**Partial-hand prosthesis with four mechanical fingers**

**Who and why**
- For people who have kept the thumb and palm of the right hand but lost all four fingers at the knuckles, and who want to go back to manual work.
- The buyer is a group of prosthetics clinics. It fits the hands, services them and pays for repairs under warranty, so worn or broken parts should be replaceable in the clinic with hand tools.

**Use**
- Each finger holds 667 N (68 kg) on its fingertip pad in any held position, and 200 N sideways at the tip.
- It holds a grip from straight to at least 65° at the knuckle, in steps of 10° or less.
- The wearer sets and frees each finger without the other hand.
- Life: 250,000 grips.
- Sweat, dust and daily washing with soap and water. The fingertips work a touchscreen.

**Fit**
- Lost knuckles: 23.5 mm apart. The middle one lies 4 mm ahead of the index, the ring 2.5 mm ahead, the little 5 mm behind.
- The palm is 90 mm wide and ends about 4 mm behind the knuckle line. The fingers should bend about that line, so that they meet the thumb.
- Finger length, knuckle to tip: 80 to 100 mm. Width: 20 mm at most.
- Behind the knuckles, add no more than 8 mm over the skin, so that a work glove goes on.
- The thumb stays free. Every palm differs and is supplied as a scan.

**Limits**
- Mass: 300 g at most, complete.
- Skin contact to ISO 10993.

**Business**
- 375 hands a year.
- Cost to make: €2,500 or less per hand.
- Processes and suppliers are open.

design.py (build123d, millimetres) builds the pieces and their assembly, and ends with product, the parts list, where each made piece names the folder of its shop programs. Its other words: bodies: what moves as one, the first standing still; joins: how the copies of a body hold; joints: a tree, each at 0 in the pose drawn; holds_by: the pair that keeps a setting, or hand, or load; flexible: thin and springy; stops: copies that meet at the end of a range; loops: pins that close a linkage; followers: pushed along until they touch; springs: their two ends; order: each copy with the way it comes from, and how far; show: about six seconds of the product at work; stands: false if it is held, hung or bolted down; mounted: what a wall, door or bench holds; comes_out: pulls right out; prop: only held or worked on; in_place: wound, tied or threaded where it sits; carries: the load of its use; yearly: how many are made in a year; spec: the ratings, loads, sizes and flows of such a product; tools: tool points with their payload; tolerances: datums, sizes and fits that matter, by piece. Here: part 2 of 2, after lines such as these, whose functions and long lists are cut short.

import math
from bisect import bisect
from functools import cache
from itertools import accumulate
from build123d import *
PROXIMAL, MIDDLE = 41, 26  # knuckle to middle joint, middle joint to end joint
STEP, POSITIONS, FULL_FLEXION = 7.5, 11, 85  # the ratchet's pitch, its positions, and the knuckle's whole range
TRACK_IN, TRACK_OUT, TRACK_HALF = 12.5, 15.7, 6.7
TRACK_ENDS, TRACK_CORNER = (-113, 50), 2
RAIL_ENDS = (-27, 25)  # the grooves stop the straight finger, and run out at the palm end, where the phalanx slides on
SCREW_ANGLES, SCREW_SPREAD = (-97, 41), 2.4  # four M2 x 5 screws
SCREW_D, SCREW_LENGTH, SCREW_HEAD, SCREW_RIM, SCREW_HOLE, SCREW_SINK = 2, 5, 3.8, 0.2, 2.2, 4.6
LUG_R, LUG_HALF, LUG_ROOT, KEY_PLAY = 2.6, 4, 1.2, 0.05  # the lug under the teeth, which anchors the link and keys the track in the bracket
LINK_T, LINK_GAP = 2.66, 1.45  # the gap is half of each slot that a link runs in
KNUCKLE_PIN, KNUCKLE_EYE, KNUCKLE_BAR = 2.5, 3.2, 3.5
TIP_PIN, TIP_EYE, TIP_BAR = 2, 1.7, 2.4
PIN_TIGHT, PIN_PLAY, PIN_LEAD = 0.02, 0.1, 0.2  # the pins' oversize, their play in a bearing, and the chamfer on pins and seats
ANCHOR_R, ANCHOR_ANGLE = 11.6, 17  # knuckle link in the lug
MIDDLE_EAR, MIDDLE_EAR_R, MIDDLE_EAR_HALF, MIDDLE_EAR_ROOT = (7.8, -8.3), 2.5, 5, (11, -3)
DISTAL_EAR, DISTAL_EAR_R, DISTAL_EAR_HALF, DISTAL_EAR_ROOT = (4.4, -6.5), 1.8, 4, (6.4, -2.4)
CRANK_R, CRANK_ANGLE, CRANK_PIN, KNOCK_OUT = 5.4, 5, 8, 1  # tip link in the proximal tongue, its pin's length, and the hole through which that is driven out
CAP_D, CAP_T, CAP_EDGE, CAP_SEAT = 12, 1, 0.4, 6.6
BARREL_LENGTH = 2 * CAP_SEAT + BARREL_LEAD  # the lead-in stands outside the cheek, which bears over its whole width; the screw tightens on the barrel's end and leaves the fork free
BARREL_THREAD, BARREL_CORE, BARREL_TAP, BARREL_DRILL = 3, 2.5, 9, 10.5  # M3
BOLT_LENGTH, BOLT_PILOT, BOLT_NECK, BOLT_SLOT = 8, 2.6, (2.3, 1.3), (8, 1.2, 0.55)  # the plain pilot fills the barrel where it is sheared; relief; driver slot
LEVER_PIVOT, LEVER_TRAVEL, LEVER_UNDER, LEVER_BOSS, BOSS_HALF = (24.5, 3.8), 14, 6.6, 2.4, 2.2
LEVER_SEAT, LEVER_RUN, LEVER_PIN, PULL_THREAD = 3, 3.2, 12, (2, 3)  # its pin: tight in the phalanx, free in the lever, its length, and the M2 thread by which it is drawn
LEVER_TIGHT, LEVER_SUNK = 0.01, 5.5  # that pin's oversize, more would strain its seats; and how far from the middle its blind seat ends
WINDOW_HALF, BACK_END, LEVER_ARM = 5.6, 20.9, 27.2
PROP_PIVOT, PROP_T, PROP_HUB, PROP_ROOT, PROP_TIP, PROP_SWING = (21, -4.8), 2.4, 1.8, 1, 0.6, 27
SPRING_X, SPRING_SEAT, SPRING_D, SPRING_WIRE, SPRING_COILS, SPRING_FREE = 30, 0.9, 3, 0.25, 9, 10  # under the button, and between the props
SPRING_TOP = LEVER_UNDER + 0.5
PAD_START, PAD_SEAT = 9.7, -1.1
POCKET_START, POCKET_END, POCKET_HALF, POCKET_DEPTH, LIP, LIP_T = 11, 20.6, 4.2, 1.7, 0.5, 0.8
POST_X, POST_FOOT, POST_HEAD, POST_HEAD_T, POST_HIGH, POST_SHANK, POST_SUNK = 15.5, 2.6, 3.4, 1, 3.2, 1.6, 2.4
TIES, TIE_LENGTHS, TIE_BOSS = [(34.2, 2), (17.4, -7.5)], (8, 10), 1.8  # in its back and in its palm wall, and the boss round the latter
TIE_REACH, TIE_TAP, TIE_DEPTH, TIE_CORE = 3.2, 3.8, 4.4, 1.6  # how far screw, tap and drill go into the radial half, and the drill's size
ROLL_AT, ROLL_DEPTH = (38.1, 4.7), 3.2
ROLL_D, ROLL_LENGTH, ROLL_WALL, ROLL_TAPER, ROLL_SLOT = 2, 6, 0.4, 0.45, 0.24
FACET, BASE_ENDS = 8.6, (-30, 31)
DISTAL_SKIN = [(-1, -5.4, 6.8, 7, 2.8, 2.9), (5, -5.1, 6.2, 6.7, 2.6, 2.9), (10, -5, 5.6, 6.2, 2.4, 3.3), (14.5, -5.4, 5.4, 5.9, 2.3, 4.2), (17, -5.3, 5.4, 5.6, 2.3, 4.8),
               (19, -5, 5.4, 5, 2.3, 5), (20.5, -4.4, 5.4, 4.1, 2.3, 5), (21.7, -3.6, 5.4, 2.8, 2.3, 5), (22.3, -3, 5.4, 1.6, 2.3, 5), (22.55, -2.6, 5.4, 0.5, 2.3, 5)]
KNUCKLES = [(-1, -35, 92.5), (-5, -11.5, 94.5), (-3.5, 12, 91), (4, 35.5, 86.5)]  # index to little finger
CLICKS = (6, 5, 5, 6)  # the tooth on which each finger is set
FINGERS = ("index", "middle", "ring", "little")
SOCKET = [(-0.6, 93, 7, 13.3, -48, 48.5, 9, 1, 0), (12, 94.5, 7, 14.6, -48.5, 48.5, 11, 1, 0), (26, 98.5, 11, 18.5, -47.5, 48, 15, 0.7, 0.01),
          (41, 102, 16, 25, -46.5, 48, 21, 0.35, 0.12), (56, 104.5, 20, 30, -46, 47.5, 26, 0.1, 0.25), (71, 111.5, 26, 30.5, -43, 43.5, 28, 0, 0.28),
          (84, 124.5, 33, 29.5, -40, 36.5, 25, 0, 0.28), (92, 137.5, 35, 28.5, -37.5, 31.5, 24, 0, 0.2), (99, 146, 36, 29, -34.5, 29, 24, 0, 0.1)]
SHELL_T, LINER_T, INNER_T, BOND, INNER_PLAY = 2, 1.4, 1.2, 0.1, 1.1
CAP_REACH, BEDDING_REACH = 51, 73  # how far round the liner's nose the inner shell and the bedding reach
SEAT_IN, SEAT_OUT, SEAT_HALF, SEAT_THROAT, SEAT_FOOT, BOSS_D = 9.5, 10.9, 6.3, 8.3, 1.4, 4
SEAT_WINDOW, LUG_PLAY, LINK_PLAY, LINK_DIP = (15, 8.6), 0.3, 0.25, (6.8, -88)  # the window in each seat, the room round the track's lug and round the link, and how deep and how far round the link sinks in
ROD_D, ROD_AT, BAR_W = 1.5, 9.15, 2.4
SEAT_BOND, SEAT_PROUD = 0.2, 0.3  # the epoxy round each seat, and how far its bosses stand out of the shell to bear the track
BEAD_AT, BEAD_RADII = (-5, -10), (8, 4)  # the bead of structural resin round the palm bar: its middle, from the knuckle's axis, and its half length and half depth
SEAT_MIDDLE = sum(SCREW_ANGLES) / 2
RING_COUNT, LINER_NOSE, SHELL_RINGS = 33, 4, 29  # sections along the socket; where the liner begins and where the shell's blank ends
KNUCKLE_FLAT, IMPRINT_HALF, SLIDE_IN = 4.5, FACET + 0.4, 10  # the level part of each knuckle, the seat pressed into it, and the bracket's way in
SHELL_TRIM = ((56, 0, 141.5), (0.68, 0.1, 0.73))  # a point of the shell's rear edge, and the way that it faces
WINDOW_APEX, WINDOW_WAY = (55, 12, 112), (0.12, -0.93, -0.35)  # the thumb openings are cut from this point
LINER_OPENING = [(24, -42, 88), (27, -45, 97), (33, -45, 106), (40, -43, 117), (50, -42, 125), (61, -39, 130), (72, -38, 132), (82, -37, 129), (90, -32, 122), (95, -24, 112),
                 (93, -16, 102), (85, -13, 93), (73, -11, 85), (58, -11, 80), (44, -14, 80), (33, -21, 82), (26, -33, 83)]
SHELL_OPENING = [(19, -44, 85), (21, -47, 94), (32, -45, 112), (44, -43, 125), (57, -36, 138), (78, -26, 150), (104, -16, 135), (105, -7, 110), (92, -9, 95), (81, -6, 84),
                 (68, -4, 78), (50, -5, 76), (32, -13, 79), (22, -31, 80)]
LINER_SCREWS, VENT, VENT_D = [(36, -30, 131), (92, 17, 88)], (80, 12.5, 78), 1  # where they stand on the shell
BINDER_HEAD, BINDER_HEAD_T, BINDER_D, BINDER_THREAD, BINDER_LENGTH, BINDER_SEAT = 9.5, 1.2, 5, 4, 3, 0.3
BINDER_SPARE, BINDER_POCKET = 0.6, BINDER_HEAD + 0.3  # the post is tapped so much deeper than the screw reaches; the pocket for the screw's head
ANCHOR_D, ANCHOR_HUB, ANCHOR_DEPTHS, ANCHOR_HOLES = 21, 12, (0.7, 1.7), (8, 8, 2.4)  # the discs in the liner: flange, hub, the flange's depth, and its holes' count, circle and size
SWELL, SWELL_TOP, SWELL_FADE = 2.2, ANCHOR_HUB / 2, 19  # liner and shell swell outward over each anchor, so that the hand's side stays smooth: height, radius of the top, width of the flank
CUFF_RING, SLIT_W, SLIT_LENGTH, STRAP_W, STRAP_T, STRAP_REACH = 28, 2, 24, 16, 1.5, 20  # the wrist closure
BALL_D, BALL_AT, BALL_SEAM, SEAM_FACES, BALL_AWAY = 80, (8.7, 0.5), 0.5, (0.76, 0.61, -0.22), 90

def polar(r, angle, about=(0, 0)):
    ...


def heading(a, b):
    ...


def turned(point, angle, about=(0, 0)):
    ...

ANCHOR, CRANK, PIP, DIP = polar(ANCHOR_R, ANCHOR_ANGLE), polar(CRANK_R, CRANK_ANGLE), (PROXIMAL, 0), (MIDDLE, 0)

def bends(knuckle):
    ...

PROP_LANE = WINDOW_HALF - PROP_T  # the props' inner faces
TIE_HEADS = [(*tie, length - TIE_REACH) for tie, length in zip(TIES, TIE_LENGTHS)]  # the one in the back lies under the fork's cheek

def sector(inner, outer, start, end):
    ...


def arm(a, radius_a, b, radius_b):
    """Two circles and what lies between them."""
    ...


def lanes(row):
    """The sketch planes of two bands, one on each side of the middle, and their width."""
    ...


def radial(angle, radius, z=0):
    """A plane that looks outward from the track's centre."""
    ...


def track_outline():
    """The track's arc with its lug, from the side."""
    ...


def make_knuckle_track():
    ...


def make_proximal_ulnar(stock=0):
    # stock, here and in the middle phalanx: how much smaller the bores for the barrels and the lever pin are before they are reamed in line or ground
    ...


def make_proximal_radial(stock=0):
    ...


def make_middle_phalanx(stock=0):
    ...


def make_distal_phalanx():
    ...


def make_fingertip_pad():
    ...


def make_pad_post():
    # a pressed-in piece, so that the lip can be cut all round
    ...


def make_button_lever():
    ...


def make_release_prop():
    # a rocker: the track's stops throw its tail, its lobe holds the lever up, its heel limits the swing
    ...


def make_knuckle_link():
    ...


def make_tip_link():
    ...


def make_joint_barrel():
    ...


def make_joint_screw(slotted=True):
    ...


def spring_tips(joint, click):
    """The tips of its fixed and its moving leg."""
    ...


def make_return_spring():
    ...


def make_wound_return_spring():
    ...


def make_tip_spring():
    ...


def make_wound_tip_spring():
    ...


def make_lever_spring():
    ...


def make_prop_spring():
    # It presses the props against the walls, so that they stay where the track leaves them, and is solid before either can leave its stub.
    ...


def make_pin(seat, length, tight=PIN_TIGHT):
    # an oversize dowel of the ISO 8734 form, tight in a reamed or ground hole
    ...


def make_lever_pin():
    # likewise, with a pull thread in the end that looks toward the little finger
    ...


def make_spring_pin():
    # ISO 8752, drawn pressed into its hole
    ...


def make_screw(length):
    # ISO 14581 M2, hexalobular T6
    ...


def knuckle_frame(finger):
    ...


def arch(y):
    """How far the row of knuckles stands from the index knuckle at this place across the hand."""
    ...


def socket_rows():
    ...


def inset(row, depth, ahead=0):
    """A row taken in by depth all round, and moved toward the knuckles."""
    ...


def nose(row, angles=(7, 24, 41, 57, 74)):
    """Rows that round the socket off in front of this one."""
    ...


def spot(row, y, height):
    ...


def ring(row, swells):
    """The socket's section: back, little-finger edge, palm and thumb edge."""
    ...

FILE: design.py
def socket_body(rows, swell=True):
    rings = [ring(row, swell_planes() if swell else ()) for row in rows]
    faces = list(Shell.make_loft([Wire(edges) for edges in rings]).faces())
    for back, little, palm, thumb in (rings[0], rings[-1]):
        faces.append(Face.make_surface_from_curves(back, palm.reversed(reconstruct=True)))
        faces += [Face(Wire([e, Edge.make_line(e @ 1, e @ 0)])) for e in (little, thumb)]
    return Solid(Shell(faces)).fix()


@cache
def shell_body(depth, rings=SHELL_RINGS, swell=True):
    rows = [inset(row, depth) for row in socket_rows()[:rings]]
    return socket_body(nose(rows[0]) + rows, swell)


@cache
def liner_body(depth, past=0, swell=True):
    """The liner's outside, or what lies so much deeper; past runs it out beyond the cuff."""
    rows = [inset(row, SHELL_T + BOND + depth) for row in socket_rows()[LINER_NOSE:]]
    return socket_body(nose(rows[0]) + rows + [inset(rows[-1], 0, -4 * (k + 1)) for k in range(past)], swell)


def opening(points):
    """A cone from inside the socket through the edge of a thumb opening."""
    apex, way = Vector(WINDOW_APEX), Vector(WINDOW_WAY).normalized()
    rays = [(Vector(p) - apex) / (Vector(p) - apex).dot(way) for p in points]
    return Solid.make_loft([Wire([Edge.make_spline([apex + ray * far for ray in rays], periodic=True)]) for far in (1, 80)], ruled=True)


@cache
def on_shell(point, swell=True):
    """The plane that touches the shell next to this point."""
    face = min(shell_body(0, swell=swell).faces(), key=lambda f: f.distance_to(point))
    foot = face.closest_points(point)[0]
    return Plane(foot, z_dir=face.normal_at(foot))


def swell_planes():
    return [on_shell(point, swell=False) for point in LINER_SCREWS]


def binder_seats():
    return [plane.offset(SWELL - BINDER_SEAT) for plane in swell_planes()]


def cuff_plane():
    """Z points out of the cuff on the little finger's side, X toward the elbow."""
    row = socket_rows()[CUFF_RING]
    return Plane(spot(row, 0, 0), x_dir=(polar(1, row[2])[0], 0, polar(1, row[2])[1]), z_dir=(0, 1, 0))


def seat_frame(finger):
    """X points out through the middle of the bracket's seat."""
    return knuckle_frame(finger) * Rot(0, 0, SEAT_MIDDLE)


BRACKET_AT = seat_frame(0)
SEATS = [(BRACKET_AT.inverse() * seat_frame(k)).position for k in range(4)]
BOSSES = [(a - SEAT_MIDDLE, z) for a in SCREW_ANGLES for z in (-SCREW_SPREAD, SCREW_SPREAD)]


def rod_line():
    """The stations of the bracket's rods: level through each seat, and along the knuckles' arch between them."""
    level = [seat + (0, 0, side * (SEAT_HALF + 0.3)) for seat in SEATS for side in (-1, 1)]
    between = [(BRACKET_AT.inverse() * Pos(Vector(KNUCKLES[0][0], y, KNUCKLES[0][2]) + arch(y))).position
               for a, b in zip(KNUCKLES, KNUCKLES[1:]) for y in (a[1] + IMPRINT_HALF, b[1] - IMPRINT_HALF)]
    return sorted([SEATS[0] - (0, 0, SEAT_HALF - 0.5), *level[1:-1], *between, SEATS[-1] + (0, 0, SEAT_HALF - 0.5)], key=lambda p: p.Z)


def throat(play=0):
    """What the seat arches over."""
    with BuildSketch() as plan:
        Circle(SEAT_IN - play)
        Rectangle(30, 2 * (SEAT_THROAT - play), mode=Mode.INTERSECT)
    return plan.sketch


def link_room():
    """The room that the knuckle link takes under the track: its eye, the way in for that, and its bar at full flexion."""
    ear = turned(turned((PROXIMAL + MIDDLE_EAR[0], MIDDLE_EAR[1]), -bends(FULL_FLEXION)[1], PIP), -FULL_FLEXION)
    with BuildSketch() as plan:
        for half, end in ((KNUCKLE_EYE, polar(6, SEAT_MIDDLE, ANCHOR)), (KNUCKLE_BAR / 2, ear)):
            add(arm(ANCHOR, half + LINK_PLAY, end, half + LINK_PLAY))
    return plan.sketch

def bracket_seat(tapped):
    with BuildPart() as seat:
        Cylinder(SEAT_OUT, 2 * SEAT_HALF)
        for angle, z in BOSSES:
            with BuildSketch(radial(angle, SEAT_IN, z)):
                SlotCenterPoint((0, -math.copysign(2, angle)), (0, 0), BOSS_D)
            extrude(amount=TRACK_IN - SEAT_IN + 0.5)
        planes, width = lanes((LINK_GAP - 0.2, LUG_HALF - 0.2))
        with BuildSketch(*planes):  # a shoulder in front of each boss on the back
            add(sector(SEAT_IN, TRACK_IN + 0.5, ANCHOR_ANGLE - SEAT_MIDDLE, SCREW_ANGLES[1] - SEAT_MIDDLE))
        extrude(amount=width)
        Cylinder(TRACK_IN, 20, mode=Mode.INTERSECT)
        extrude(throat(), 10, both=True, mode=Mode.SUBTRACT)
        with Locations((SEAT_FOOT, 0, 0)):
            Box(20, 30, 20, align=(Align.MIN, Align.CENTER, Align.CENTER), mode=Mode.INTERSECT)
        with BuildSketch(Plane.YZ):  # the window, in which the link swings and the resin keys
            RectangleRounded(*SEAT_WINDOW, 1)
        extrude(amount=15, mode=Mode.SUBTRACT)
        # The track's lug bears on the shoulders and takes the finger's moment off the screws; the drill jig locates on them.
        extrude(track_outline().rotate(Axis.Z, math.degrees(KEY_PLAY / ANCHOR_R) - SEAT_MIDDLE), LUG_HALF + LUG_PLAY, both=True, mode=Mode.SUBTRACT)
        extrude(link_room().rotate(Axis.Z, -SEAT_MIDDLE), LINK_T / 2 + LINK_PLAY, both=True, mode=Mode.SUBTRACT)
        if tapped:
            with Locations(*(radial(angle, TRACK_IN, z) for angle, z in BOSSES)):
                Cylinder(SCREW_D / 2, 11, mode=Mode.SUBTRACT)
    return seat.part


def make_bracket(tapped=True):
    with BuildPart() as bracket:
        with Locations(*SEATS):
            add(bracket_seat(tapped))
        line = rod_line()
        add(Solid.make_loft([Pos(p) * Pos(SEAT_FOOT, ROD_AT) * Wire.make_circle(ROD_D / 2) for p in line], ruled=True))
        add(Solid.make_loft([Pos(p) * Pos(SEAT_FOOT, -ROD_AT) * Wire.make_ellipse(BAR_W / 2, ROD_D / 2) for p in line], ruled=True))
    return bracket.part


@cache
def finger_room():
    """The room that a finger takes in the socket: the seat of its track, and the ways of the track's lug and the knuckle link."""
    with BuildPart() as room:
        extrude(sector(TRACK_IN - SEAT_PROUD, 20, BASE_ENDS[0] - FULL_FLEXION - 3, TRACK_ENDS[1] + 2), IMPRINT_HALF, both=True)
        extrude(arm(ANCHOR, LUG_R + LUG_PLAY, polar(6, SEAT_MIDDLE, ANCHOR), LUG_R + LUG_PLAY), LUG_HALF + LUG_PLAY, both=True)
        extrude(sector(TRACK_IN - LUG_ROOT, TRACK_IN, ANCHOR_ANGLE, SCREW_ANGLES[1] - 4), LUG_HALF + LUG_PLAY, both=True)
        extrude(sector(LINK_DIP[0], TRACK_IN, LINK_DIP[1], ANCHOR_ANGLE), LINK_GAP + LUG_PLAY, both=True)
        with Locations(ANCHOR):  # the link's eye
            Cylinder(KNUCKLE_EYE + LUG_PLAY, 2 * (LINK_GAP + LUG_PLAY))
    return room.part


def seat_room():
    """What is taken from the outer shell at one knuckle: the finger's room, and the way in for the bracket."""
    back = 180 - SLIDE_IN
    with BuildPart() as room:
        add(finger_room())
        with BuildSketch():
            add(arm((0, 0), SEAT_OUT + SEAT_BOND, polar(24, back), SEAT_OUT + SEAT_BOND))
        extrude(amount=SEAT_HALF + SEAT_PROUD, both=True)
        for angle in SCREW_ANGLES:
            reach = math.degrees((BOSS_D / 2 + SEAT_BOND) / SEAT_OUT)
            rim = [polar(TRACK_IN + 0.25, angle + math.copysign(1, angle) * turn) for turn in (-reach, 0, reach + 5)]
            with BuildSketch():
                Polygon(polar(8, angle - math.copysign(reach, angle)), *rim, polar(24, back, rim[-1]), polar(24, back), align=None)
            extrude(amount=SCREW_SPREAD + BOSS_D / 2 + SEAT_BOND, both=True)
    return room.part


def make_outer_shell():
    with BuildPart() as shell:
        add(shell_body(0))
        add(shell_body(SHELL_T, SHELL_RINGS + 1), mode=Mode.SUBTRACT)
        split(bisect_by=Plane(SHELL_TRIM[0], z_dir=SHELL_TRIM[1]), keep=Keep.BOTTOM)
        add(opening(SHELL_OPENING), mode=Mode.SUBTRACT)
        with Locations(*map(knuckle_frame, range(4))):
            add(seat_room(), mode=Mode.SUBTRACT)
        with Locations(*binder_seats()):
            Cylinder(BINDER_D / 2 + 0.2, 10, mode=Mode.SUBTRACT)
            Cylinder(BINDER_HEAD / 2 + 0.25, 3, align=(Align.CENTER, Align.CENTER, Align.MIN), mode=Mode.SUBTRACT)
        with Locations(on_shell(VENT)):
            Cylinder(VENT_D / 2, 10, mode=Mode.SUBTRACT)
    return shell.part


def cap_body(reach):
    """The outside of the inner shell, to so many degrees round the liner's nose."""
    return socket_body(nose(inset(socket_rows()[LINER_NOSE], SHELL_T - INNER_T), range(7, reach + 1, 11)))


def make_inner_shell():
    # a cap over the liner's nose, which is pressed into the wet bedding
    with BuildPart() as shell:
        add(cap_body(CAP_REACH))
        add(shell_body(SHELL_T + INNER_PLAY, 8, swell=False), mode=Mode.INTERSECT)
        add(liner_body(-BOND), mode=Mode.SUBTRACT)
    return shell.part


@cache
def knuckle_ridge():
    with BuildPart() as bedding:
        add(shell_body(SHELL_T, SHELL_RINGS + 1))
        with Locations(*map(knuckle_frame, range(4))):
            Cylinder(SEAT_OUT + SEAT_BOND, 2 * (SEAT_HALF + SEAT_PROUD))
        add(cap_body(BEDDING_REACH), mode=Mode.SUBTRACT)
        add(BRACKET_AT * make_bracket(tapped=False), mode=Mode.SUBTRACT)
        with Locations(*map(knuckle_frame, range(4))):
            add(finger_room(), mode=Mode.SUBTRACT)
    return max((solid for solid in bedding.solids() if solid.center().X < SOCKET[1][0]), key=lambda solid: solid.volume)


def bead_room():
    """A sleeve along the bracket's palm bar, which runs out past both its ends."""
    line, past = rod_line(), (0, 0, 2 * SEAT_HALF)
    ellipse = Rot(0, 0, -SEAT_MIDDLE) * Pos(*BEAD_AT) * Wire.make_ellipse(*BEAD_RADII)
    return BRACKET_AT * Solid.make_loft([Pos(p) * ellipse for p in (line[0] - past, *line[1:-1], line[-1] + past)], ruled=True)


def make_bracket_bond():
    # Structural resin ties the seats' palm feet to both shells, where a grip pulls on them
    with BuildPart() as bond:
        add(knuckle_ridge())
        add(bead_room(), mode=Mode.INTERSECT)
    return max(bond.solids(), key=lambda solid: solid.volume)


def make_bedding():
    # A light filled resin takes up the rest of the ridge
    with BuildPart() as bedding:
        add(knuckle_ridge())
        add(bead_room(), mode=Mode.SUBTRACT)
    return max(bedding.solids(), key=lambda solid: solid.volume)


def binder_room(seat):
    """The room for a binding post and for its screw's head."""
    with BuildPart() as room:
        with Locations(seat.offset(-BINDER_LENGTH)):
            Cylinder(BINDER_D / 2 + 0.2, BINDER_LENGTH)
            Cylinder(BINDER_POCKET / 2, 5, align=(Align.CENTER, Align.CENTER, Align.MAX))
    return room.part


@cache
def liner_anchor(n):
    # A perforated disc that is cured into the liner. Its binding post clamps its hub to the shell, so that the pull on the fingers is spread into the silicone
    seat, (count, circle, hole) = binder_seats()[n], ANCHOR_HOLES
    with BuildPart() as hub:
        with Locations(seat):
            Cylinder(ANCHOR_HUB / 2, 8, align=(Align.CENTER, Align.CENTER, Align.MAX))
        add(liner_body(0), mode=Mode.INTERSECT)
    with BuildPart() as anchor:
        with BuildSketch(seat):
            Circle(ANCHOR_D / 2)
            with PolarLocations(circle, count):
                Circle(hole / 2, mode=Mode.SUBTRACT)
        extrude(amount=-12)
        add(liner_body(ANCHOR_DEPTHS[0]), mode=Mode.INTERSECT)
        add(hub.part)
        add(liner_body(ANCHOR_DEPTHS[1]), mode=Mode.SUBTRACT)
        add(binder_room(seat), mode=Mode.SUBTRACT)
    return anchor.part


def make_back_anchor():
    return liner_anchor(0)


def make_palm_anchor():
    return liner_anchor(1)


def liner_blank():
    """The liner's outside with its openings, before the room for the hand is taken out."""
    with BuildPart() as liner:
        add(liner_body(0))
        add(opening(LINER_OPENING), mode=Mode.SUBTRACT)
        with BuildSketch(cuff_plane()):  # the slit that lets the hand in
            with Locations((SLIT_LENGTH / 2, 0)):
                SlotOverall(2 * SLIT_LENGTH, SLIT_W)
        extrude(amount=50, mode=Mode.SUBTRACT)
    return liner.part


def hand_room(past):
    """The wearer's hand as it is, and the pockets in which the binding screws' heads are sunk."""
    with BuildPart() as room:
        add(liner_body(LINER_T, past, swell=False))
        add([binder_room(seat) for seat in binder_seats()])
    return room.part


def make_liner():
    with BuildPart() as liner:
        add(liner_blank())
        add(hand_room(1), mode=Mode.SUBTRACT)
        add([liner_anchor(0), liner_anchor(1)], mode=Mode.SUBTRACT)
    return liner.part


def screw_cover(n):
    # Silicone is cast into the pocket over the tightened screw and struck off flush with the liner; it is picked out for service
    with BuildPart() as cover:
        with Locations(binder_seats()[n].offset(-BINDER_LENGTH - BINDER_HEAD_T)):
            Cylinder(BINDER_POCKET / 2, 4, align=(Align.CENTER, Align.CENTER, Align.MAX))
        add(liner_body(LINER_T, 1, swell=False), mode=Mode.SUBTRACT)
    return cover.part


def make_back_cover():
    return screw_cover(0)


def make_palm_cover():
    return screw_cover(1)


def cuff_tape(start, end, thickness):
    """Tape that lies on the cuff, from one distance beside the slit to another."""
    with BuildPart() as tape:
        with BuildSketch(cuff_plane()):
            with Locations((STRAP_W / 4, (start + end) / 2)):
                RectangleRounded(STRAP_W, end - start, 3)
        extrude(amount=50)
        add(liner_body(-thickness), mode=Mode.INTERSECT)
        add(liner_body(-0.02, 1), mode=Mode.SUBTRACT)
    return tape.part


def make_loop_patch():
    # sewn on beside the slit
    return cuff_tape(SLIT_W, STRAP_REACH, STRAP_T / 2)


def make_wrist_strap():
    # hook tape, sewn on at its doubled end and drawn across the slit onto the patch
    with BuildPart() as strap:
        add(cuff_tape(-STRAP_REACH, STRAP_REACH, STRAP_T))
        with BuildPart(mode=Mode.SUBTRACT):
            with BuildSketch(cuff_plane()):
                Rectangle(3 * STRAP_W, 2 * STRAP_REACH, align=(Align.CENTER, Align.MIN))
            extrude(amount=50)
            add(liner_body(-STRAP_T / 2), mode=Mode.INTERSECT)
    return strap.part


def binder_head():
    with BuildPart() as head:
        Cylinder(BINDER_HEAD / 2, BINDER_HEAD_T, align=(Align.CENTER, Align.CENTER, Align.MIN))
        fillet(head.edges().sort_by(Axis.Z)[-1], 0.9)
    return head.part


def make_binding_post():
    with BuildPart() as post:
        add(binder_head())
        Cylinder(BINDER_D / 2, BINDER_LENGTH, align=(Align.CENTER, Align.CENTER, Align.MAX))
        with Locations((0, 0, BINDER_SPARE)):
            Cylinder(BINDER_THREAD / 2, BINDER_LENGTH + BINDER_SPARE, align=(Align.CENTER, Align.CENTER, Align.MAX), mode=Mode.SUBTRACT)
    return post.part


def make_binding_screw():
    with BuildPart() as screw:
        add(binder_head())
        Cylinder(BINDER_THREAD / 2, BINDER_LENGTH, align=(Align.CENTER, Align.CENTER, Align.MAX))
        with Locations((0, 0, BINDER_HEAD_T)):
            Box(BINDER_HEAD, 1, 1.2, mode=Mode.SUBTRACT)
    return screw.part


def make_ball():
    with BuildPart() as ball:
        Sphere(BALL_D / 2)
        Torus(BALL_D / 2, BALL_SEAM / 2, mode=Mode.SUBTRACT)
    return ball.part


# ---------------------------------------------------------------- the product as it is worn
class Finger:
    """Where the links of one finger stand, set on its tooth."""

    def __init__(self, k):
        self.k, self.name, self.click = k, FINGERS[k], CLICKS[k]
        self.bends = bends(self.click * STEP)
        self.track = knuckle_frame(k)
        self.proximal = self.track * Rot(0, 0, -self.bends[0])
        self.pip = self.proximal * Pos(*PIP)
        self.middle = self.pip * Rot(0, 0, -self.bends[1])
        self.distal = self.middle * Pos(*DIP) * Rot(0, 0, -self.bends[2])
        self.pins = self.track * Pos(*ANCHOR), self.middle * Pos(*MIDDLE_EAR), self.pip * Pos(*CRANK), self.distal * Pos(*DISTAL_EAR)
        self.knuckle_link, self.tip_link = (Location(Plane(a.position, x_dir=b.position - a.position, z_dir=(0, 1, 0))) for a, b in (self.pins[:2], self.pins[2:]))
        self.lever, self.prop = self.proximal * Pos(*LEVER_PIVOT), self.proximal * Pos(*PROP_PIVOT)
        self.dip = self.middle * Pos(*DIP)
        kinds = ("Return", "Tip") if self.click == min(CLICKS) else ("Wound return", "Wound tip")
        self.spring, self.tip_spring = (f"{kind} spring-{CLICKS[:k + 1].count(self.click)}" for kind in kinds)

    def one(self, piece):
        return f"{piece}-{self.k + 1}"

    def all(self, piece, count=2):
        return [f"{piece}-{self.k * count + n + 1}" for n in range(count)]


HAND = [Finger(k) for k in range(4)]
SCREW_DEPTH = (SCREW_SINK - SCREW_HEAD) / 2 - SCREW_RIM
PINS = {"Anchor pin": (KNUCKLE_PIN, 2 * LUG_HALF), "Ear pin": (KNUCKLE_PIN, 2 * MIDDLE_EAR_HALF), "Tip pin": (TIP_PIN, 2 * DISTAL_EAR_HALF),  # these three are pressed home flush
        "Crank pin": (TIP_PIN, CRANK_PIN)}

if __name__ == "__main__":
    track, radial_half, ulnar_half, middle, distal = make_knuckle_track(), make_proximal_radial(), make_proximal_ulnar(), make_middle_phalanx(), make_distal_phalanx()
    pad, post, lever, prop, lever_spring = make_fingertip_pad(), make_pad_post(), make_button_lever(), make_release_prop(), make_lever_spring()
    knuckle_link, tip_link, joint_barrel, joint_screw = make_knuckle_link(), make_tip_link(), make_joint_barrel(), make_joint_screw()
    spring, wound_spring, tip_spring, wound_tip_spring = make_return_spring(), make_wound_return_spring(), make_tip_spring(), make_wound_tip_spring()
    prop_spring, screw, spring_pin = make_prop_spring(), make_screw(SCREW_LENGTH), make_spring_pin()
    back_tie, palm_tie = (make_screw(length) for length in TIE_LENGTHS)
    binding_post, binding_screw = make_binding_post(), make_binding_screw()
    lever_pin, (anchor_pin, ear_pin, tip_pin, crank_pin) = make_lever_pin(), (make_pin(*sizes) for sizes in PINS.values())
    assembly = Compound(children=[
        Location() * make_outer_shell(),  # Outer shell-1
        Location() * make_inner_shell(),  # Inner shell-1
        Location() * make_bracket_bond(),  # Bracket bond-1
        Location() * make_bedding(),  # Bedding-1
        Location() * make_liner(),  # Liner-1
        Location() * make_back_anchor(),  # Back anchor-1
        Location() * make_palm_anchor(),  # Palm anchor-1
        Location() * make_loop_patch(),  # Loop patch-1
        Location() * make_wrist_strap(),  # Wrist strap-1
        *[Location(seat) * binding_post for seat in binder_seats()],  # Binding post
        *[Location(seat.offset(-BINDER_LENGTH)) * Rot(180, 0, 0) * binding_screw for seat in binder_seats()],  # Binding screw
        Location() * make_back_cover(),  # Back screw cover-1
        Location() * make_palm_cover(),  # Palm screw cover-1
        BRACKET_AT * make_bracket(),  # Bracket-1
        *[f.track * track for f in HAND],  # Knuckle track
        *[f.track * Location(radial(a, TRACK_OUT - SCREW_DEPTH, z)) * screw for f in HAND for a in SCREW_ANGLES for z in (-SCREW_SPREAD, SCREW_SPREAD)],  # Mounting screw
        *[f.proximal * radial_half for f in HAND],  # Proximal radial half
        *[f.proximal * ulnar_half for f in HAND],  # Proximal ulnar half
        *[f.proximal * Pos(*ROLL_AT) * spring_pin for f in HAND],  # Spring pin
        *[f.proximal * Pos(*TIE_HEADS[0]) * back_tie for f in HAND],  # Back tie screw
        *[f.proximal * Pos(*TIE_HEADS[1]) * palm_tie for f in HAND],  # Palm tie screw
        *[f.middle * middle for f in HAND],  # Middle phalanx
        *[f.distal * distal for f in HAND],  # Distal phalanx
        *[f.distal * pad for f in HAND],  # Fingertip pad
        *[f.distal * Pos(POST_X, PAD_SEAT + POCKET_DEPTH) * Rot(90, 0, 0) * post for f in HAND],  # Pad post
        *[f.proximal * lever for f in HAND],  # Button lever
        *[f.prop * Pos(0, 0, z) * prop for f in HAND for z in (-WINDOW_HALF, PROP_LANE)],  # Release prop
        *[f.prop * Pos(0, 0, -PROP_LANE) * prop_spring for f in HAND],  # Prop spring
        *[f.proximal * Pos(SPRING_X, SPRING_SEAT) * Rot(-90, 0, 0) * lever_spring for f in HAND],  # Lever spring
        *[f.pip * spring for f in HAND if f.click == min(CLICKS)],  # Return spring
        *[f.pip * wound_spring for f in HAND if f.click == max(CLICKS)],  # Wound return spring
        *[f.dip * tip_spring for f in HAND if f.click == min(CLICKS)],  # Tip spring
        *[f.dip * wound_tip_spring for f in HAND if f.click == max(CLICKS)],  # Wound tip spring
        *[f.knuckle_link * knuckle_link for f in HAND],  # Knuckle link
        *[f.tip_link * tip_link for f in HAND],  # Tip link
        *[f.pins[0] * anchor_pin for f in HAND],  # Anchor pin
        *[f.pins[1] * ear_pin for f in HAND],  # Ear pin
        *[f.pins[3] * tip_pin for f in HAND],  # Tip pin
        *[f.pins[2] * crank_pin for f in HAND],  # Crank pin
        *[f.lever * Pos(Z=LEVER_PIN / 2 - LEVER_SUNK) * lever_pin for f in HAND],  # Lever pin
        *[joint * Rot(180, 0, 0) * Pos(0, 0, CAP_SEAT) * joint_barrel for f in HAND for joint in (f.middle, f.distal)],  # Joint barrel
        *[joint * Pos(0, 0, BARREL_LENGTH - CAP_SEAT) * joint_screw for f in HAND for joint in (f.middle, f.distal)],  # Joint screw
        Location(Plane((*BALL_AT, BALL_D / 2), z_dir=SEAM_FACES)) * make_ball(),  # Ball-1
    ])


FLEXION, RADIAL, ULNAR, BALL_WAY = [0, -1, 0], [0, -1, 0], [0, 1, 0], [0.7, -0.7, 0]
HALVES, ANCHORS, COVERS = ("Proximal radial half", "Proximal ulnar half"), ("Back anchor-1", "Palm anchor-1"), ("Back screw cover", "Palm screw cover")
TIE_SCREWS, RESINS = ("Back tie screw", "Palm tie screw"), ("Bracket bond-1", "Bedding-1")
INTO_SHELL = [[19, 0, 4], [33, -4, 9], [0, -100, 0]]  # through the thumb opening


def at(place, *point):
    return [round(v, 3) for v in (place * Pos(*point) if point else place).position]


def way(place, angle, length=1):
    """A direction in the plane of a finger piece."""
    return [round(v, 4) for v in (place * Pos(*polar(length, angle))).position - place.position]


def bodies(f):
    (pip_barrel, dip_barrel), (pip_screw, dip_screw) = f.all("Joint barrel"), f.all("Joint screw")
    return {f"{f.name} proximal": [*map(f.one, (*HALVES, *TIE_SCREWS, "Spring pin", "Lever pin", "Lever spring", "Prop spring")), f.spring],
            f"{f.name} middle": [f.one("Middle phalanx"), pip_barrel, pip_screw, f.tip_spring],
            f"{f.name} distal": [*map(f.one, ("Distal phalanx", "Fingertip pad", "Pad post")), dip_barrel, dip_screw],
            f"{f.name} knuckle link": [*map(f.one, ("Knuckle link", "Anchor pin", "Ear pin"))], f"{f.name} tip link": [*map(f.one, ("Tip link", "Crank pin", "Tip pin"))],
            f"{f.name} lever": [f.one("Button lever")], **{f"{f.name} {side} prop": [prop] for side, prop in zip(("radial", "ulnar"), f.all("Release prop"))}}


def joins(f):
    pressed = [("Anchor pin", "Knuckle link"), ("Ear pin", "Knuckle link"), ("Crank pin", "Tip link"), ("Tip pin", "Tip link"), ("Pad post", "Distal phalanx"),
               *((pin, half) for pin in ("Spring pin", "Lever pin") for half in HALVES)]
    return [[*map(f.one, HALVES), "glue"],  # toughened epoxy seals the bare, etched joint faces
            *([*map(f.one, pair), "press"] for pair in pressed),
            *([pivot, f.one(phalanx), "press"] for pivot, phalanx in zip(f.all("Joint barrel"), ("Middle phalanx", "Distal phalanx"))),
            [f.one("Fingertip pad"), f.one("Distal phalanx"), "snap"]]


def joints(f):
    def hinge(name, on, moves, place, **more):
        return {"name": f"{f.name} {name}", "type": "hinge", "on": on and f"{f.name} {on}" or "socket", "moves": f"{f.name} {moves}", "at": at(place), "axis": FLEXION, **more}

    # The knuckle is a curved slide about this axis. It closes with the button up, since the teeth lift the lever; it opens once the button or the props hold the lever up.
    return [hinge("knuckle", None, "proximal", f.track, range=[-f.bends[0], FULL_FLEXION - f.bends[0]], after={"ball": BALL_AWAY}, holds_by=[f.one("Button lever"), f.one("Knuckle track")]),
            hinge("middle joint", "proximal", "middle", f.middle), hinge("end joint", "middle", "distal", f.distal),
            hinge("knuckle link pin", None, "knuckle link", f.pins[0]), hinge("tip link pin", "proximal", "tip link", f.pins[2]),
            hinge("button", "proximal", "lever", f.lever, range=[0, LEVER_TRAVEL]),
            *(hinge(f"{side} prop", "proximal", f"{side} prop", f.prop, range=[0, PROP_SWING]) for side in ("radial", "ulnar"))]


def loops(f):
    return [{"between": [f"{f.name} knuckle link", f"{f.name} middle"], "at": at(f.pins[1]), "axis": FLEXION},
            {"between": [f"{f.name} tip link", f"{f.name} distal"], "at": at(f.pins[3]), "axis": FLEXION}]


def stops(f):
    return [{"joint": f"{f.name} knuckle", "at": -f.bends[0], "between": [f.one(HALVES[0]), f.one("Knuckle track")]},
            {"joint": f"{f.name} knuckle", "at": FULL_FLEXION - f.bends[0], "between": [f.one(HALVES[0]), f.one("Middle phalanx")]},
            {"joint": f"{f.name} button", "at": 0, "between": [f.one("Button lever"), f.one("Knuckle track")]},
            {"joint": f"{f.name} button", "at": LEVER_TRAVEL, "between": [f.one("Button lever"), f.one(HALVES[0])]}]


def followers(f):
    # The lever rides over the teeth. Past the last one the track throws the props and they lift the lever; at the straight finger it knocks them back.
    props, track = f.all("Release prop"), f.one("Knuckle track")
    return [*({"joint": f"{f.name} {side} prop", "between": [prop, track], "pushed": True} for side, prop in zip(("radial", "ulnar"), props)),
            {"joint": f"{f.name} button", "between": [f.one("Button lever"), track, *props], "toward": -1}]


def springs(f):
    def spring(copy, place, *ends):
        return {"copy": copy, **{end: [f"{f.name} {body}", at(place, *point)] for end, (body, point) in zip(("from", "to"), ends)}}

    return [spring(f.spring, f.pip, *zip(("proximal", "middle"), spring_tips(1, f.click))), spring(f.tip_spring, f.dip, *zip(("middle", "distal"), spring_tips(2, f.click))),
            spring(f.one("Lever spring"), f.proximal, ("proximal", (SPRING_X, SPRING_SEAT)), ("lever", (SPRING_X, SPRING_TOP))),
            spring(f.one("Prop spring"), f.prop, ("radial prop", (0, 0, -PROP_LANE)), ("ulnar prop", (0, 0, PROP_LANE)))]


def finger_steps(f):
    def put(copy, direction, travel=20, **more):
        return {"put": [copy], "from": direction, "travel": travel, **more}

    (pip_barrel, dip_barrel), (pip_screw, dip_screw) = f.all("Joint barrel"), f.all("Joint screw")
    slide_on = {"at": at(f.track), "axis": ULNAR, "angle": RAIL_ENDS[1] - TRACK_ENDS[0] + STEP - f.bends[0]}
    eye, gate = turned(ANCHOR, f.bends[0]), (22.5, 0.5)  # the knuckle link's eye goes in over the prop spring
    # The finger is built in the pose in which it is worn; each torsion spring goes in slack and is wound up by the next phalanx
    return [{"put": [f.one(HALVES[1])]}, put(f.one("Spring pin"), RADIAL), put(f.one(HALVES[0]), RADIAL), *(put(f.one(tie), ULNAR) for tie in TIE_SCREWS),
            put(f.one("Knuckle track"), way(f.proximal, 120), turn=slide_on),
            *({"put": [prop], "path": [[0, side * (PROP_LANE + PROP_T / 2), 0], way(f.proximal, 92, 20)]} for side, prop in zip((1, -1), f.all("Release prop"))),
            put(f.one("Prop spring"), way(f.proximal, 100)),  # squeezed, and let go over the stubs' ends
            put(f.spring, way(f.pip, -80)), {"put": [f.one("Knuckle link")], "path": [way(f.proximal, heading(eye, gate), math.dist(eye, gate)), way(f.proximal, -44, 30)]}, put(f.one("Anchor pin"), ULNAR),
            put(f.one("Lever spring"), way(f.proximal, 90)), {"put": [f.one("Button lever")], "path": [way(f.proximal, *leg) for leg in ((72, 0.9), (80, 20))]}, put(f.one("Lever pin"), ULNAR),
            put(f.one("Tip link"), way(f.tip_link, 0)), put(f.one("Crank pin"), ULNAR),
            {"put": [f.one("Middle phalanx")], "path": [way(f.middle, *leg) for leg in ((-6, 5), (-27.5, 10.6), (-8, 20))]},  # threaded over the tip link
            put(pip_barrel, RADIAL), put(pip_screw, ULNAR), put(f.one("Ear pin"), ULNAR), put(f.tip_spring, way(f.dip, 0)),
            put(f.one("Distal phalanx"), way(f.distal, 0)), put(dip_barrel, RADIAL), put(dip_screw, ULNAR), put(f.one("Tip pin"), ULNAR),
            put(f.one("Pad post"), way(f.distal, -90)), put(f.one("Fingertip pad"), way(f.distal, -90))]


def mounting_steps(f):
    pairs = f.all("Mounting screw", 4)[:2], f.all("Mounting screw", 4)[2:]
    return [{"put": [f"@{f.name} finger"], "from": way(f.track, SEAT_MIDDLE), "travel": 60},
            *({"put": pair, "from": way(f.track, angle), "travel": 8} for pair, angle in zip(pairs, SCREW_ANGLES))]

def binder_steps(n, seat):
    """The post comes from outside, and its screw through the thumb opening."""
    lift = seat.z_dir * -10
    return [{"put": [f"Binding post-{n}"], "from": list(seat.z_dir), "travel": 8},
            {"put": [f"Binding screw-{n}"], "path": [list(move) for move in (lift, Vector(WINDOW_APEX) - seat.origin - lift, Vector(WINDOW_WAY) * 90)]}]


def each(entries):
    return [entry for f in HAND for entry in entries(f)]


def knuckles(flexion):
    return {f"{f.name} knuckle": flexion - f.bends[0] for f in HAND}


def buttons(travel):
    return {f"{f.name} button": travel for f in HAND}


def show():
    return [{"move": buttons(LEVER_TRAVEL), "seconds": 0.3}, {"move": knuckles(0), "seconds": 0.5}, {"move": {**buttons(0), "ball": BALL_AWAY}, "seconds": 0.6},
            {"move": knuckles(FULL_FLEXION), "seconds": 1.8}, {"move": knuckles(0), "seconds": 0.6},
            {"move": {"ball": 0}, "seconds": 0.6}, *({"move": {f"{f.name} knuckle": 0}, "seconds": 0.6} for f in HAND)]


def thread(male, d, pitch, start, end):
    return {"male": male, "d": d, "pitch": pitch, "from": list(start), "to": list(end)}


HARDENED = {"material": "stainless steel 420", "finish": "#8a847a steel"}
TITANIUM = {"material": "titanium grade 5", "finish": "#8a847a titanium"}  # with hard carbon on the rails, the bearing bores and all other faces that slide on steel
SPRING_STEEL = {"material": "stainless spring steel 301", "finish": "stainless steel"}
DOWEL = {"material": "hardened stainless steel, 52 HRC", "finish": "ground steel"}
BINDER = {"material": "stainless steel", "finish": "blackened steel", "grams": 0.8}
product = {
    "name": "Ratcheting partial-hand prosthesis",
    "yearly": 375,  # 1,500 fingers a year, four to a hand
    "pieces": {
        "Outer shell": {"folder": "outer_shell", "material": "PA12", "finish": "#1d1d20 gloss paint"},
        **{name: {"folder": name.lower().replace(" ", "_"), "material": "PA12", "finish": "black plastic"} for name in ("Inner shell", "Back anchor", "Palm anchor")},
        "Bedding": {"bought": "epoxy resin filled with glass microspheres, 0.55 g/cm3, black", "material": "epoxy resin", "finish": "black plastic", "grams": 10.1},
        "Bracket bond": {"bought": "toughened structural epoxy resin, 65 MPa in tension, 1.15 g/cm3, black", "material": "epoxy resin", "finish": "black plastic", "grams": 2.8},
        "Liner": {"folder": "liner", "material": "silicone", "finish": "#303032 rubber"},
        "Bracket": {"folder": "bracket", "material": "stainless steel 316", "finish": "stainless steel",
                    "threads": [thread(False, SCREW_D, 0.4, *(at(Pos(seat), *polar(r, angle), z) for r in (TRACK_IN, SEAT_THROAT))) for seat in SEATS for angle, z in BOSSES]},
        HALVES[0]: {"folder": "proximal_radial_half", **TITANIUM, "threads": [thread(False, SCREW_D, 0.4, (*tie, 0), (*tie, -TIE_TAP)) for tie in TIES]},
        **{name: {"folder": name.lower().replace(" ", "_"), **TITANIUM} for name in (HALVES[1], "Distal phalanx")},
        **{name: {"folder": name.lower().replace(" ", "_"), **HARDENED} for name in ("Middle phalanx", "Knuckle track", "Button lever", "Release prop")},
        **{name: {"folder": name.lower().replace(" ", "_"), **SPRING_STEEL} for name in ("Lever spring", "Return spring", "Wound return spring", "Tip spring", "Wound tip spring")},
        "Prop spring": {"folder": "prop_spring", **SPRING_STEEL, "flexible": True},
        **{name: {"folder": name.lower().replace(" ", "_"), "material": "stainless spring steel 301", "finish": "#4c4a46 ptfe paint"}  # coated, so that they don't gall in their slots
           for name in ("Knuckle link", "Tip link")},
        "Fingertip pad": {"folder": "fingertip_pad", "material": "rubber NBR", "finish": "black rubber"},  # a conductive compound that works a touchscreen
        "Pad post": {"folder": "pad_post", "material": "stainless steel 303", "finish": "stainless steel"},
        "Joint barrel": {"folder": "joint_barrel", **HARDENED, "finish": "brass",
                         "threads": [thread(False, BARREL_THREAD, 0.5, (0, 0, BOLT_PILOT - BARREL_LENGTH), (0, 0, BARREL_TAP - BARREL_LENGTH))]},
        "Joint screw": {"folder": "joint_screw", "material": "brass C360", "finish": "brass", "threads": [thread(True, BARREL_THREAD, 0.5, (0, 0, -BOLT_PILOT - BOLT_NECK[1]), (0, 0, -BOLT_LENGTH))]},
        **{name: {"bought": f"hardened oversize dowel pin {d + PIN_TIGHT} x {length}, stainless", **DOWEL, "grams": round(0.0062 * d * d * length, 2)} for name, (d, length) in PINS.items()},
        "Lever pin": {"bought": f"hardened oversize pull dowel {LEVER_SEAT + LEVER_TIGHT} x {LEVER_PIN}, tapped M2, stainless", **DOWEL, "grams": 0.6},
        "Spring pin": {"bought": f"slotted spring pin ISO 8752 {ROLL_D} x {ROLL_LENGTH}, heavy duty, martensitic stainless", "material": "stainless steel 420", "finish": "stainless steel", "grams": 0.085, "flexible": True},
        **{name: {"bought": f"countersunk screw M2 x {length}, T6, titanium grade 5, ISO 14581, with threadlocker", "material": "titanium grade 5", "finish": "#8a847a titanium", "grams": grams,
                  "threads": [thread(True, SCREW_D, 0.4, (0, 0, -1.1), (0, 0, -length))]} for name, length, grams in zip(TIE_SCREWS, TIE_LENGTHS, (0.11, 0.13))},
        "Mounting screw": {"bought": "countersunk screw M2 x 5, T6, stainless A4-80, ISO 14581, with threadlocker", "material": "stainless steel", "finish": "stainless steel", "grams": 0.14,
                           "threads": [thread(True, SCREW_D, 0.4, (0, 0, -1.1), (0, 0, -SCREW_LENGTH))]},
        "Binding post": {"bought": "binding post M4, 5 x 3, plain head 9.5, black", **BINDER, "threads": [thread(False, BINDER_THREAD, 0.7, (0, 0, -BINDER_LENGTH), (0, 0, BINDER_SPARE))]},
        "Binding screw": {"bought": "binding screw M4 x 3, slotted head 9.5, black, with threadlocker", **BINDER, "threads": [thread(True, BINDER_THREAD, 0.7, (0, 0, 0), (0, 0, -BINDER_LENGTH))]},
        **{name: {"bought": "skin-safe RTV silicone, two-part, Shore 20 A, black", "material": "silicone", "finish": "#303032 rubber", "grams": 0.1} for name in COVERS},
        "Wrist strap": {"bought": "hook tape 16 mm", "material": "nylon webbing", "finish": "black fabric", "grams": 0.7},
        "Loop patch": {"bought": "loop tape 16 mm", "material": "nylon webbing", "finish": "black fabric", "grams": 0.2},
        "Ball": {"bought": "foam ball 80", "material": "foam", "finish": "#c9c3c4 plastic", "grams": 25, "prop": True},
    },
    "bodies": {"socket": ["Outer shell-1"], **{name: copies for f in HAND for name, copies in bodies(f).items()}, "ball": ["Ball-1"]},
    "joins": [["Bracket-1", "Outer shell-1", "glue"], *([resin, copy, "glue"] for resin in RESINS for copy in ("Bracket-1", "Outer shell-1", "Inner shell-1")), [*RESINS, "glue"],
              *(["Liner-1", copy, "overmould"] for copy in ANCHORS), *([f"{name}-1", "Liner-1", "glue"] for name in COVERS), *([copy, "Liner-1", "sew"] for copy in ("Wrist strap-1", "Loop patch-1")),
              *each(joins)],
    "joints": [*each(joints),
               # The ball has no guide: the fingers press it against the palm and the wearer's own thumb
               {"name": "ball", "type": "slide", "on": "socket", "moves": "ball", "at": [*BALL_AT, BALL_D / 2], "axis": BALL_WAY, "range": [0, BALL_AWAY],
                "comes_out": True, "holds_by": ["Fingertip pad-1", "Ball-1"]}],
    "loops": each(loops),
    "stops": each(stops),
    "followers": each(followers),
    "springs": each(springs),
    "order": [*({"group": f"{f.name} finger", "steps": finger_steps(f)} for f in HAND),
              {"group": "liner", "steps": [{"put": list(ANCHORS)}, {"put": ["Liner-1"], "in_place": "poured"}]},
              {"put": ["Outer shell-1"]},
              {"put": ["Bracket-1"], "path": INTO_SHELL},
              *({"put": [resin], "in_place": "poured"} for resin in RESINS),
              {"put": ["Inner shell-1"], "path": INTO_SHELL},
              {"put": ["@liner"], "in_place": "opened"},  # folded up, pushed in and let spring open
              *({"put": [copy], "from": ULNAR, "travel": 20} for copy in ("Loop patch-1", "Wrist strap-1")),
              *(step for n, seat in enumerate(binder_seats()) for step in binder_steps(n + 1, seat)),
              *({"put": [f"{name}-1"], "in_place": "poured"} for name in COVERS),
              *each(mounting_steps),
              {"put": ["Ball-1"], "from": BALL_WAY, "travel": BALL_AWAY}],
    "show": show(),
    "tools": [{"on": f.one("Fingertip pad"), "at": at(f.distal, POST_X, DISTAL_SKIN[4][1]), "payload_kg": 68} for f in HAND],
    "carries": [{"on": [HAND[1].one("Fingertip pad")], "newtons": 667, "way": way(HAND[1].distal, 90)}],
    "spec": {"grams": 300,
             "loads": [{"on": HAND[1].one("Middle phalanx"), "newtons": 667, "way": way(HAND[1].middle, 90)},
                       {"on": HAND[1].one("Distal phalanx"), "newtons": 200, "way": ULNAR}]},
    "tolerances": {"together": [list(HALVES)]},  # a matched pair: the bores for the barrel and the two pins are reamed through both halves
    "stands": False,
    "mounted": ["Liner-1"],  # worn on the hand
}
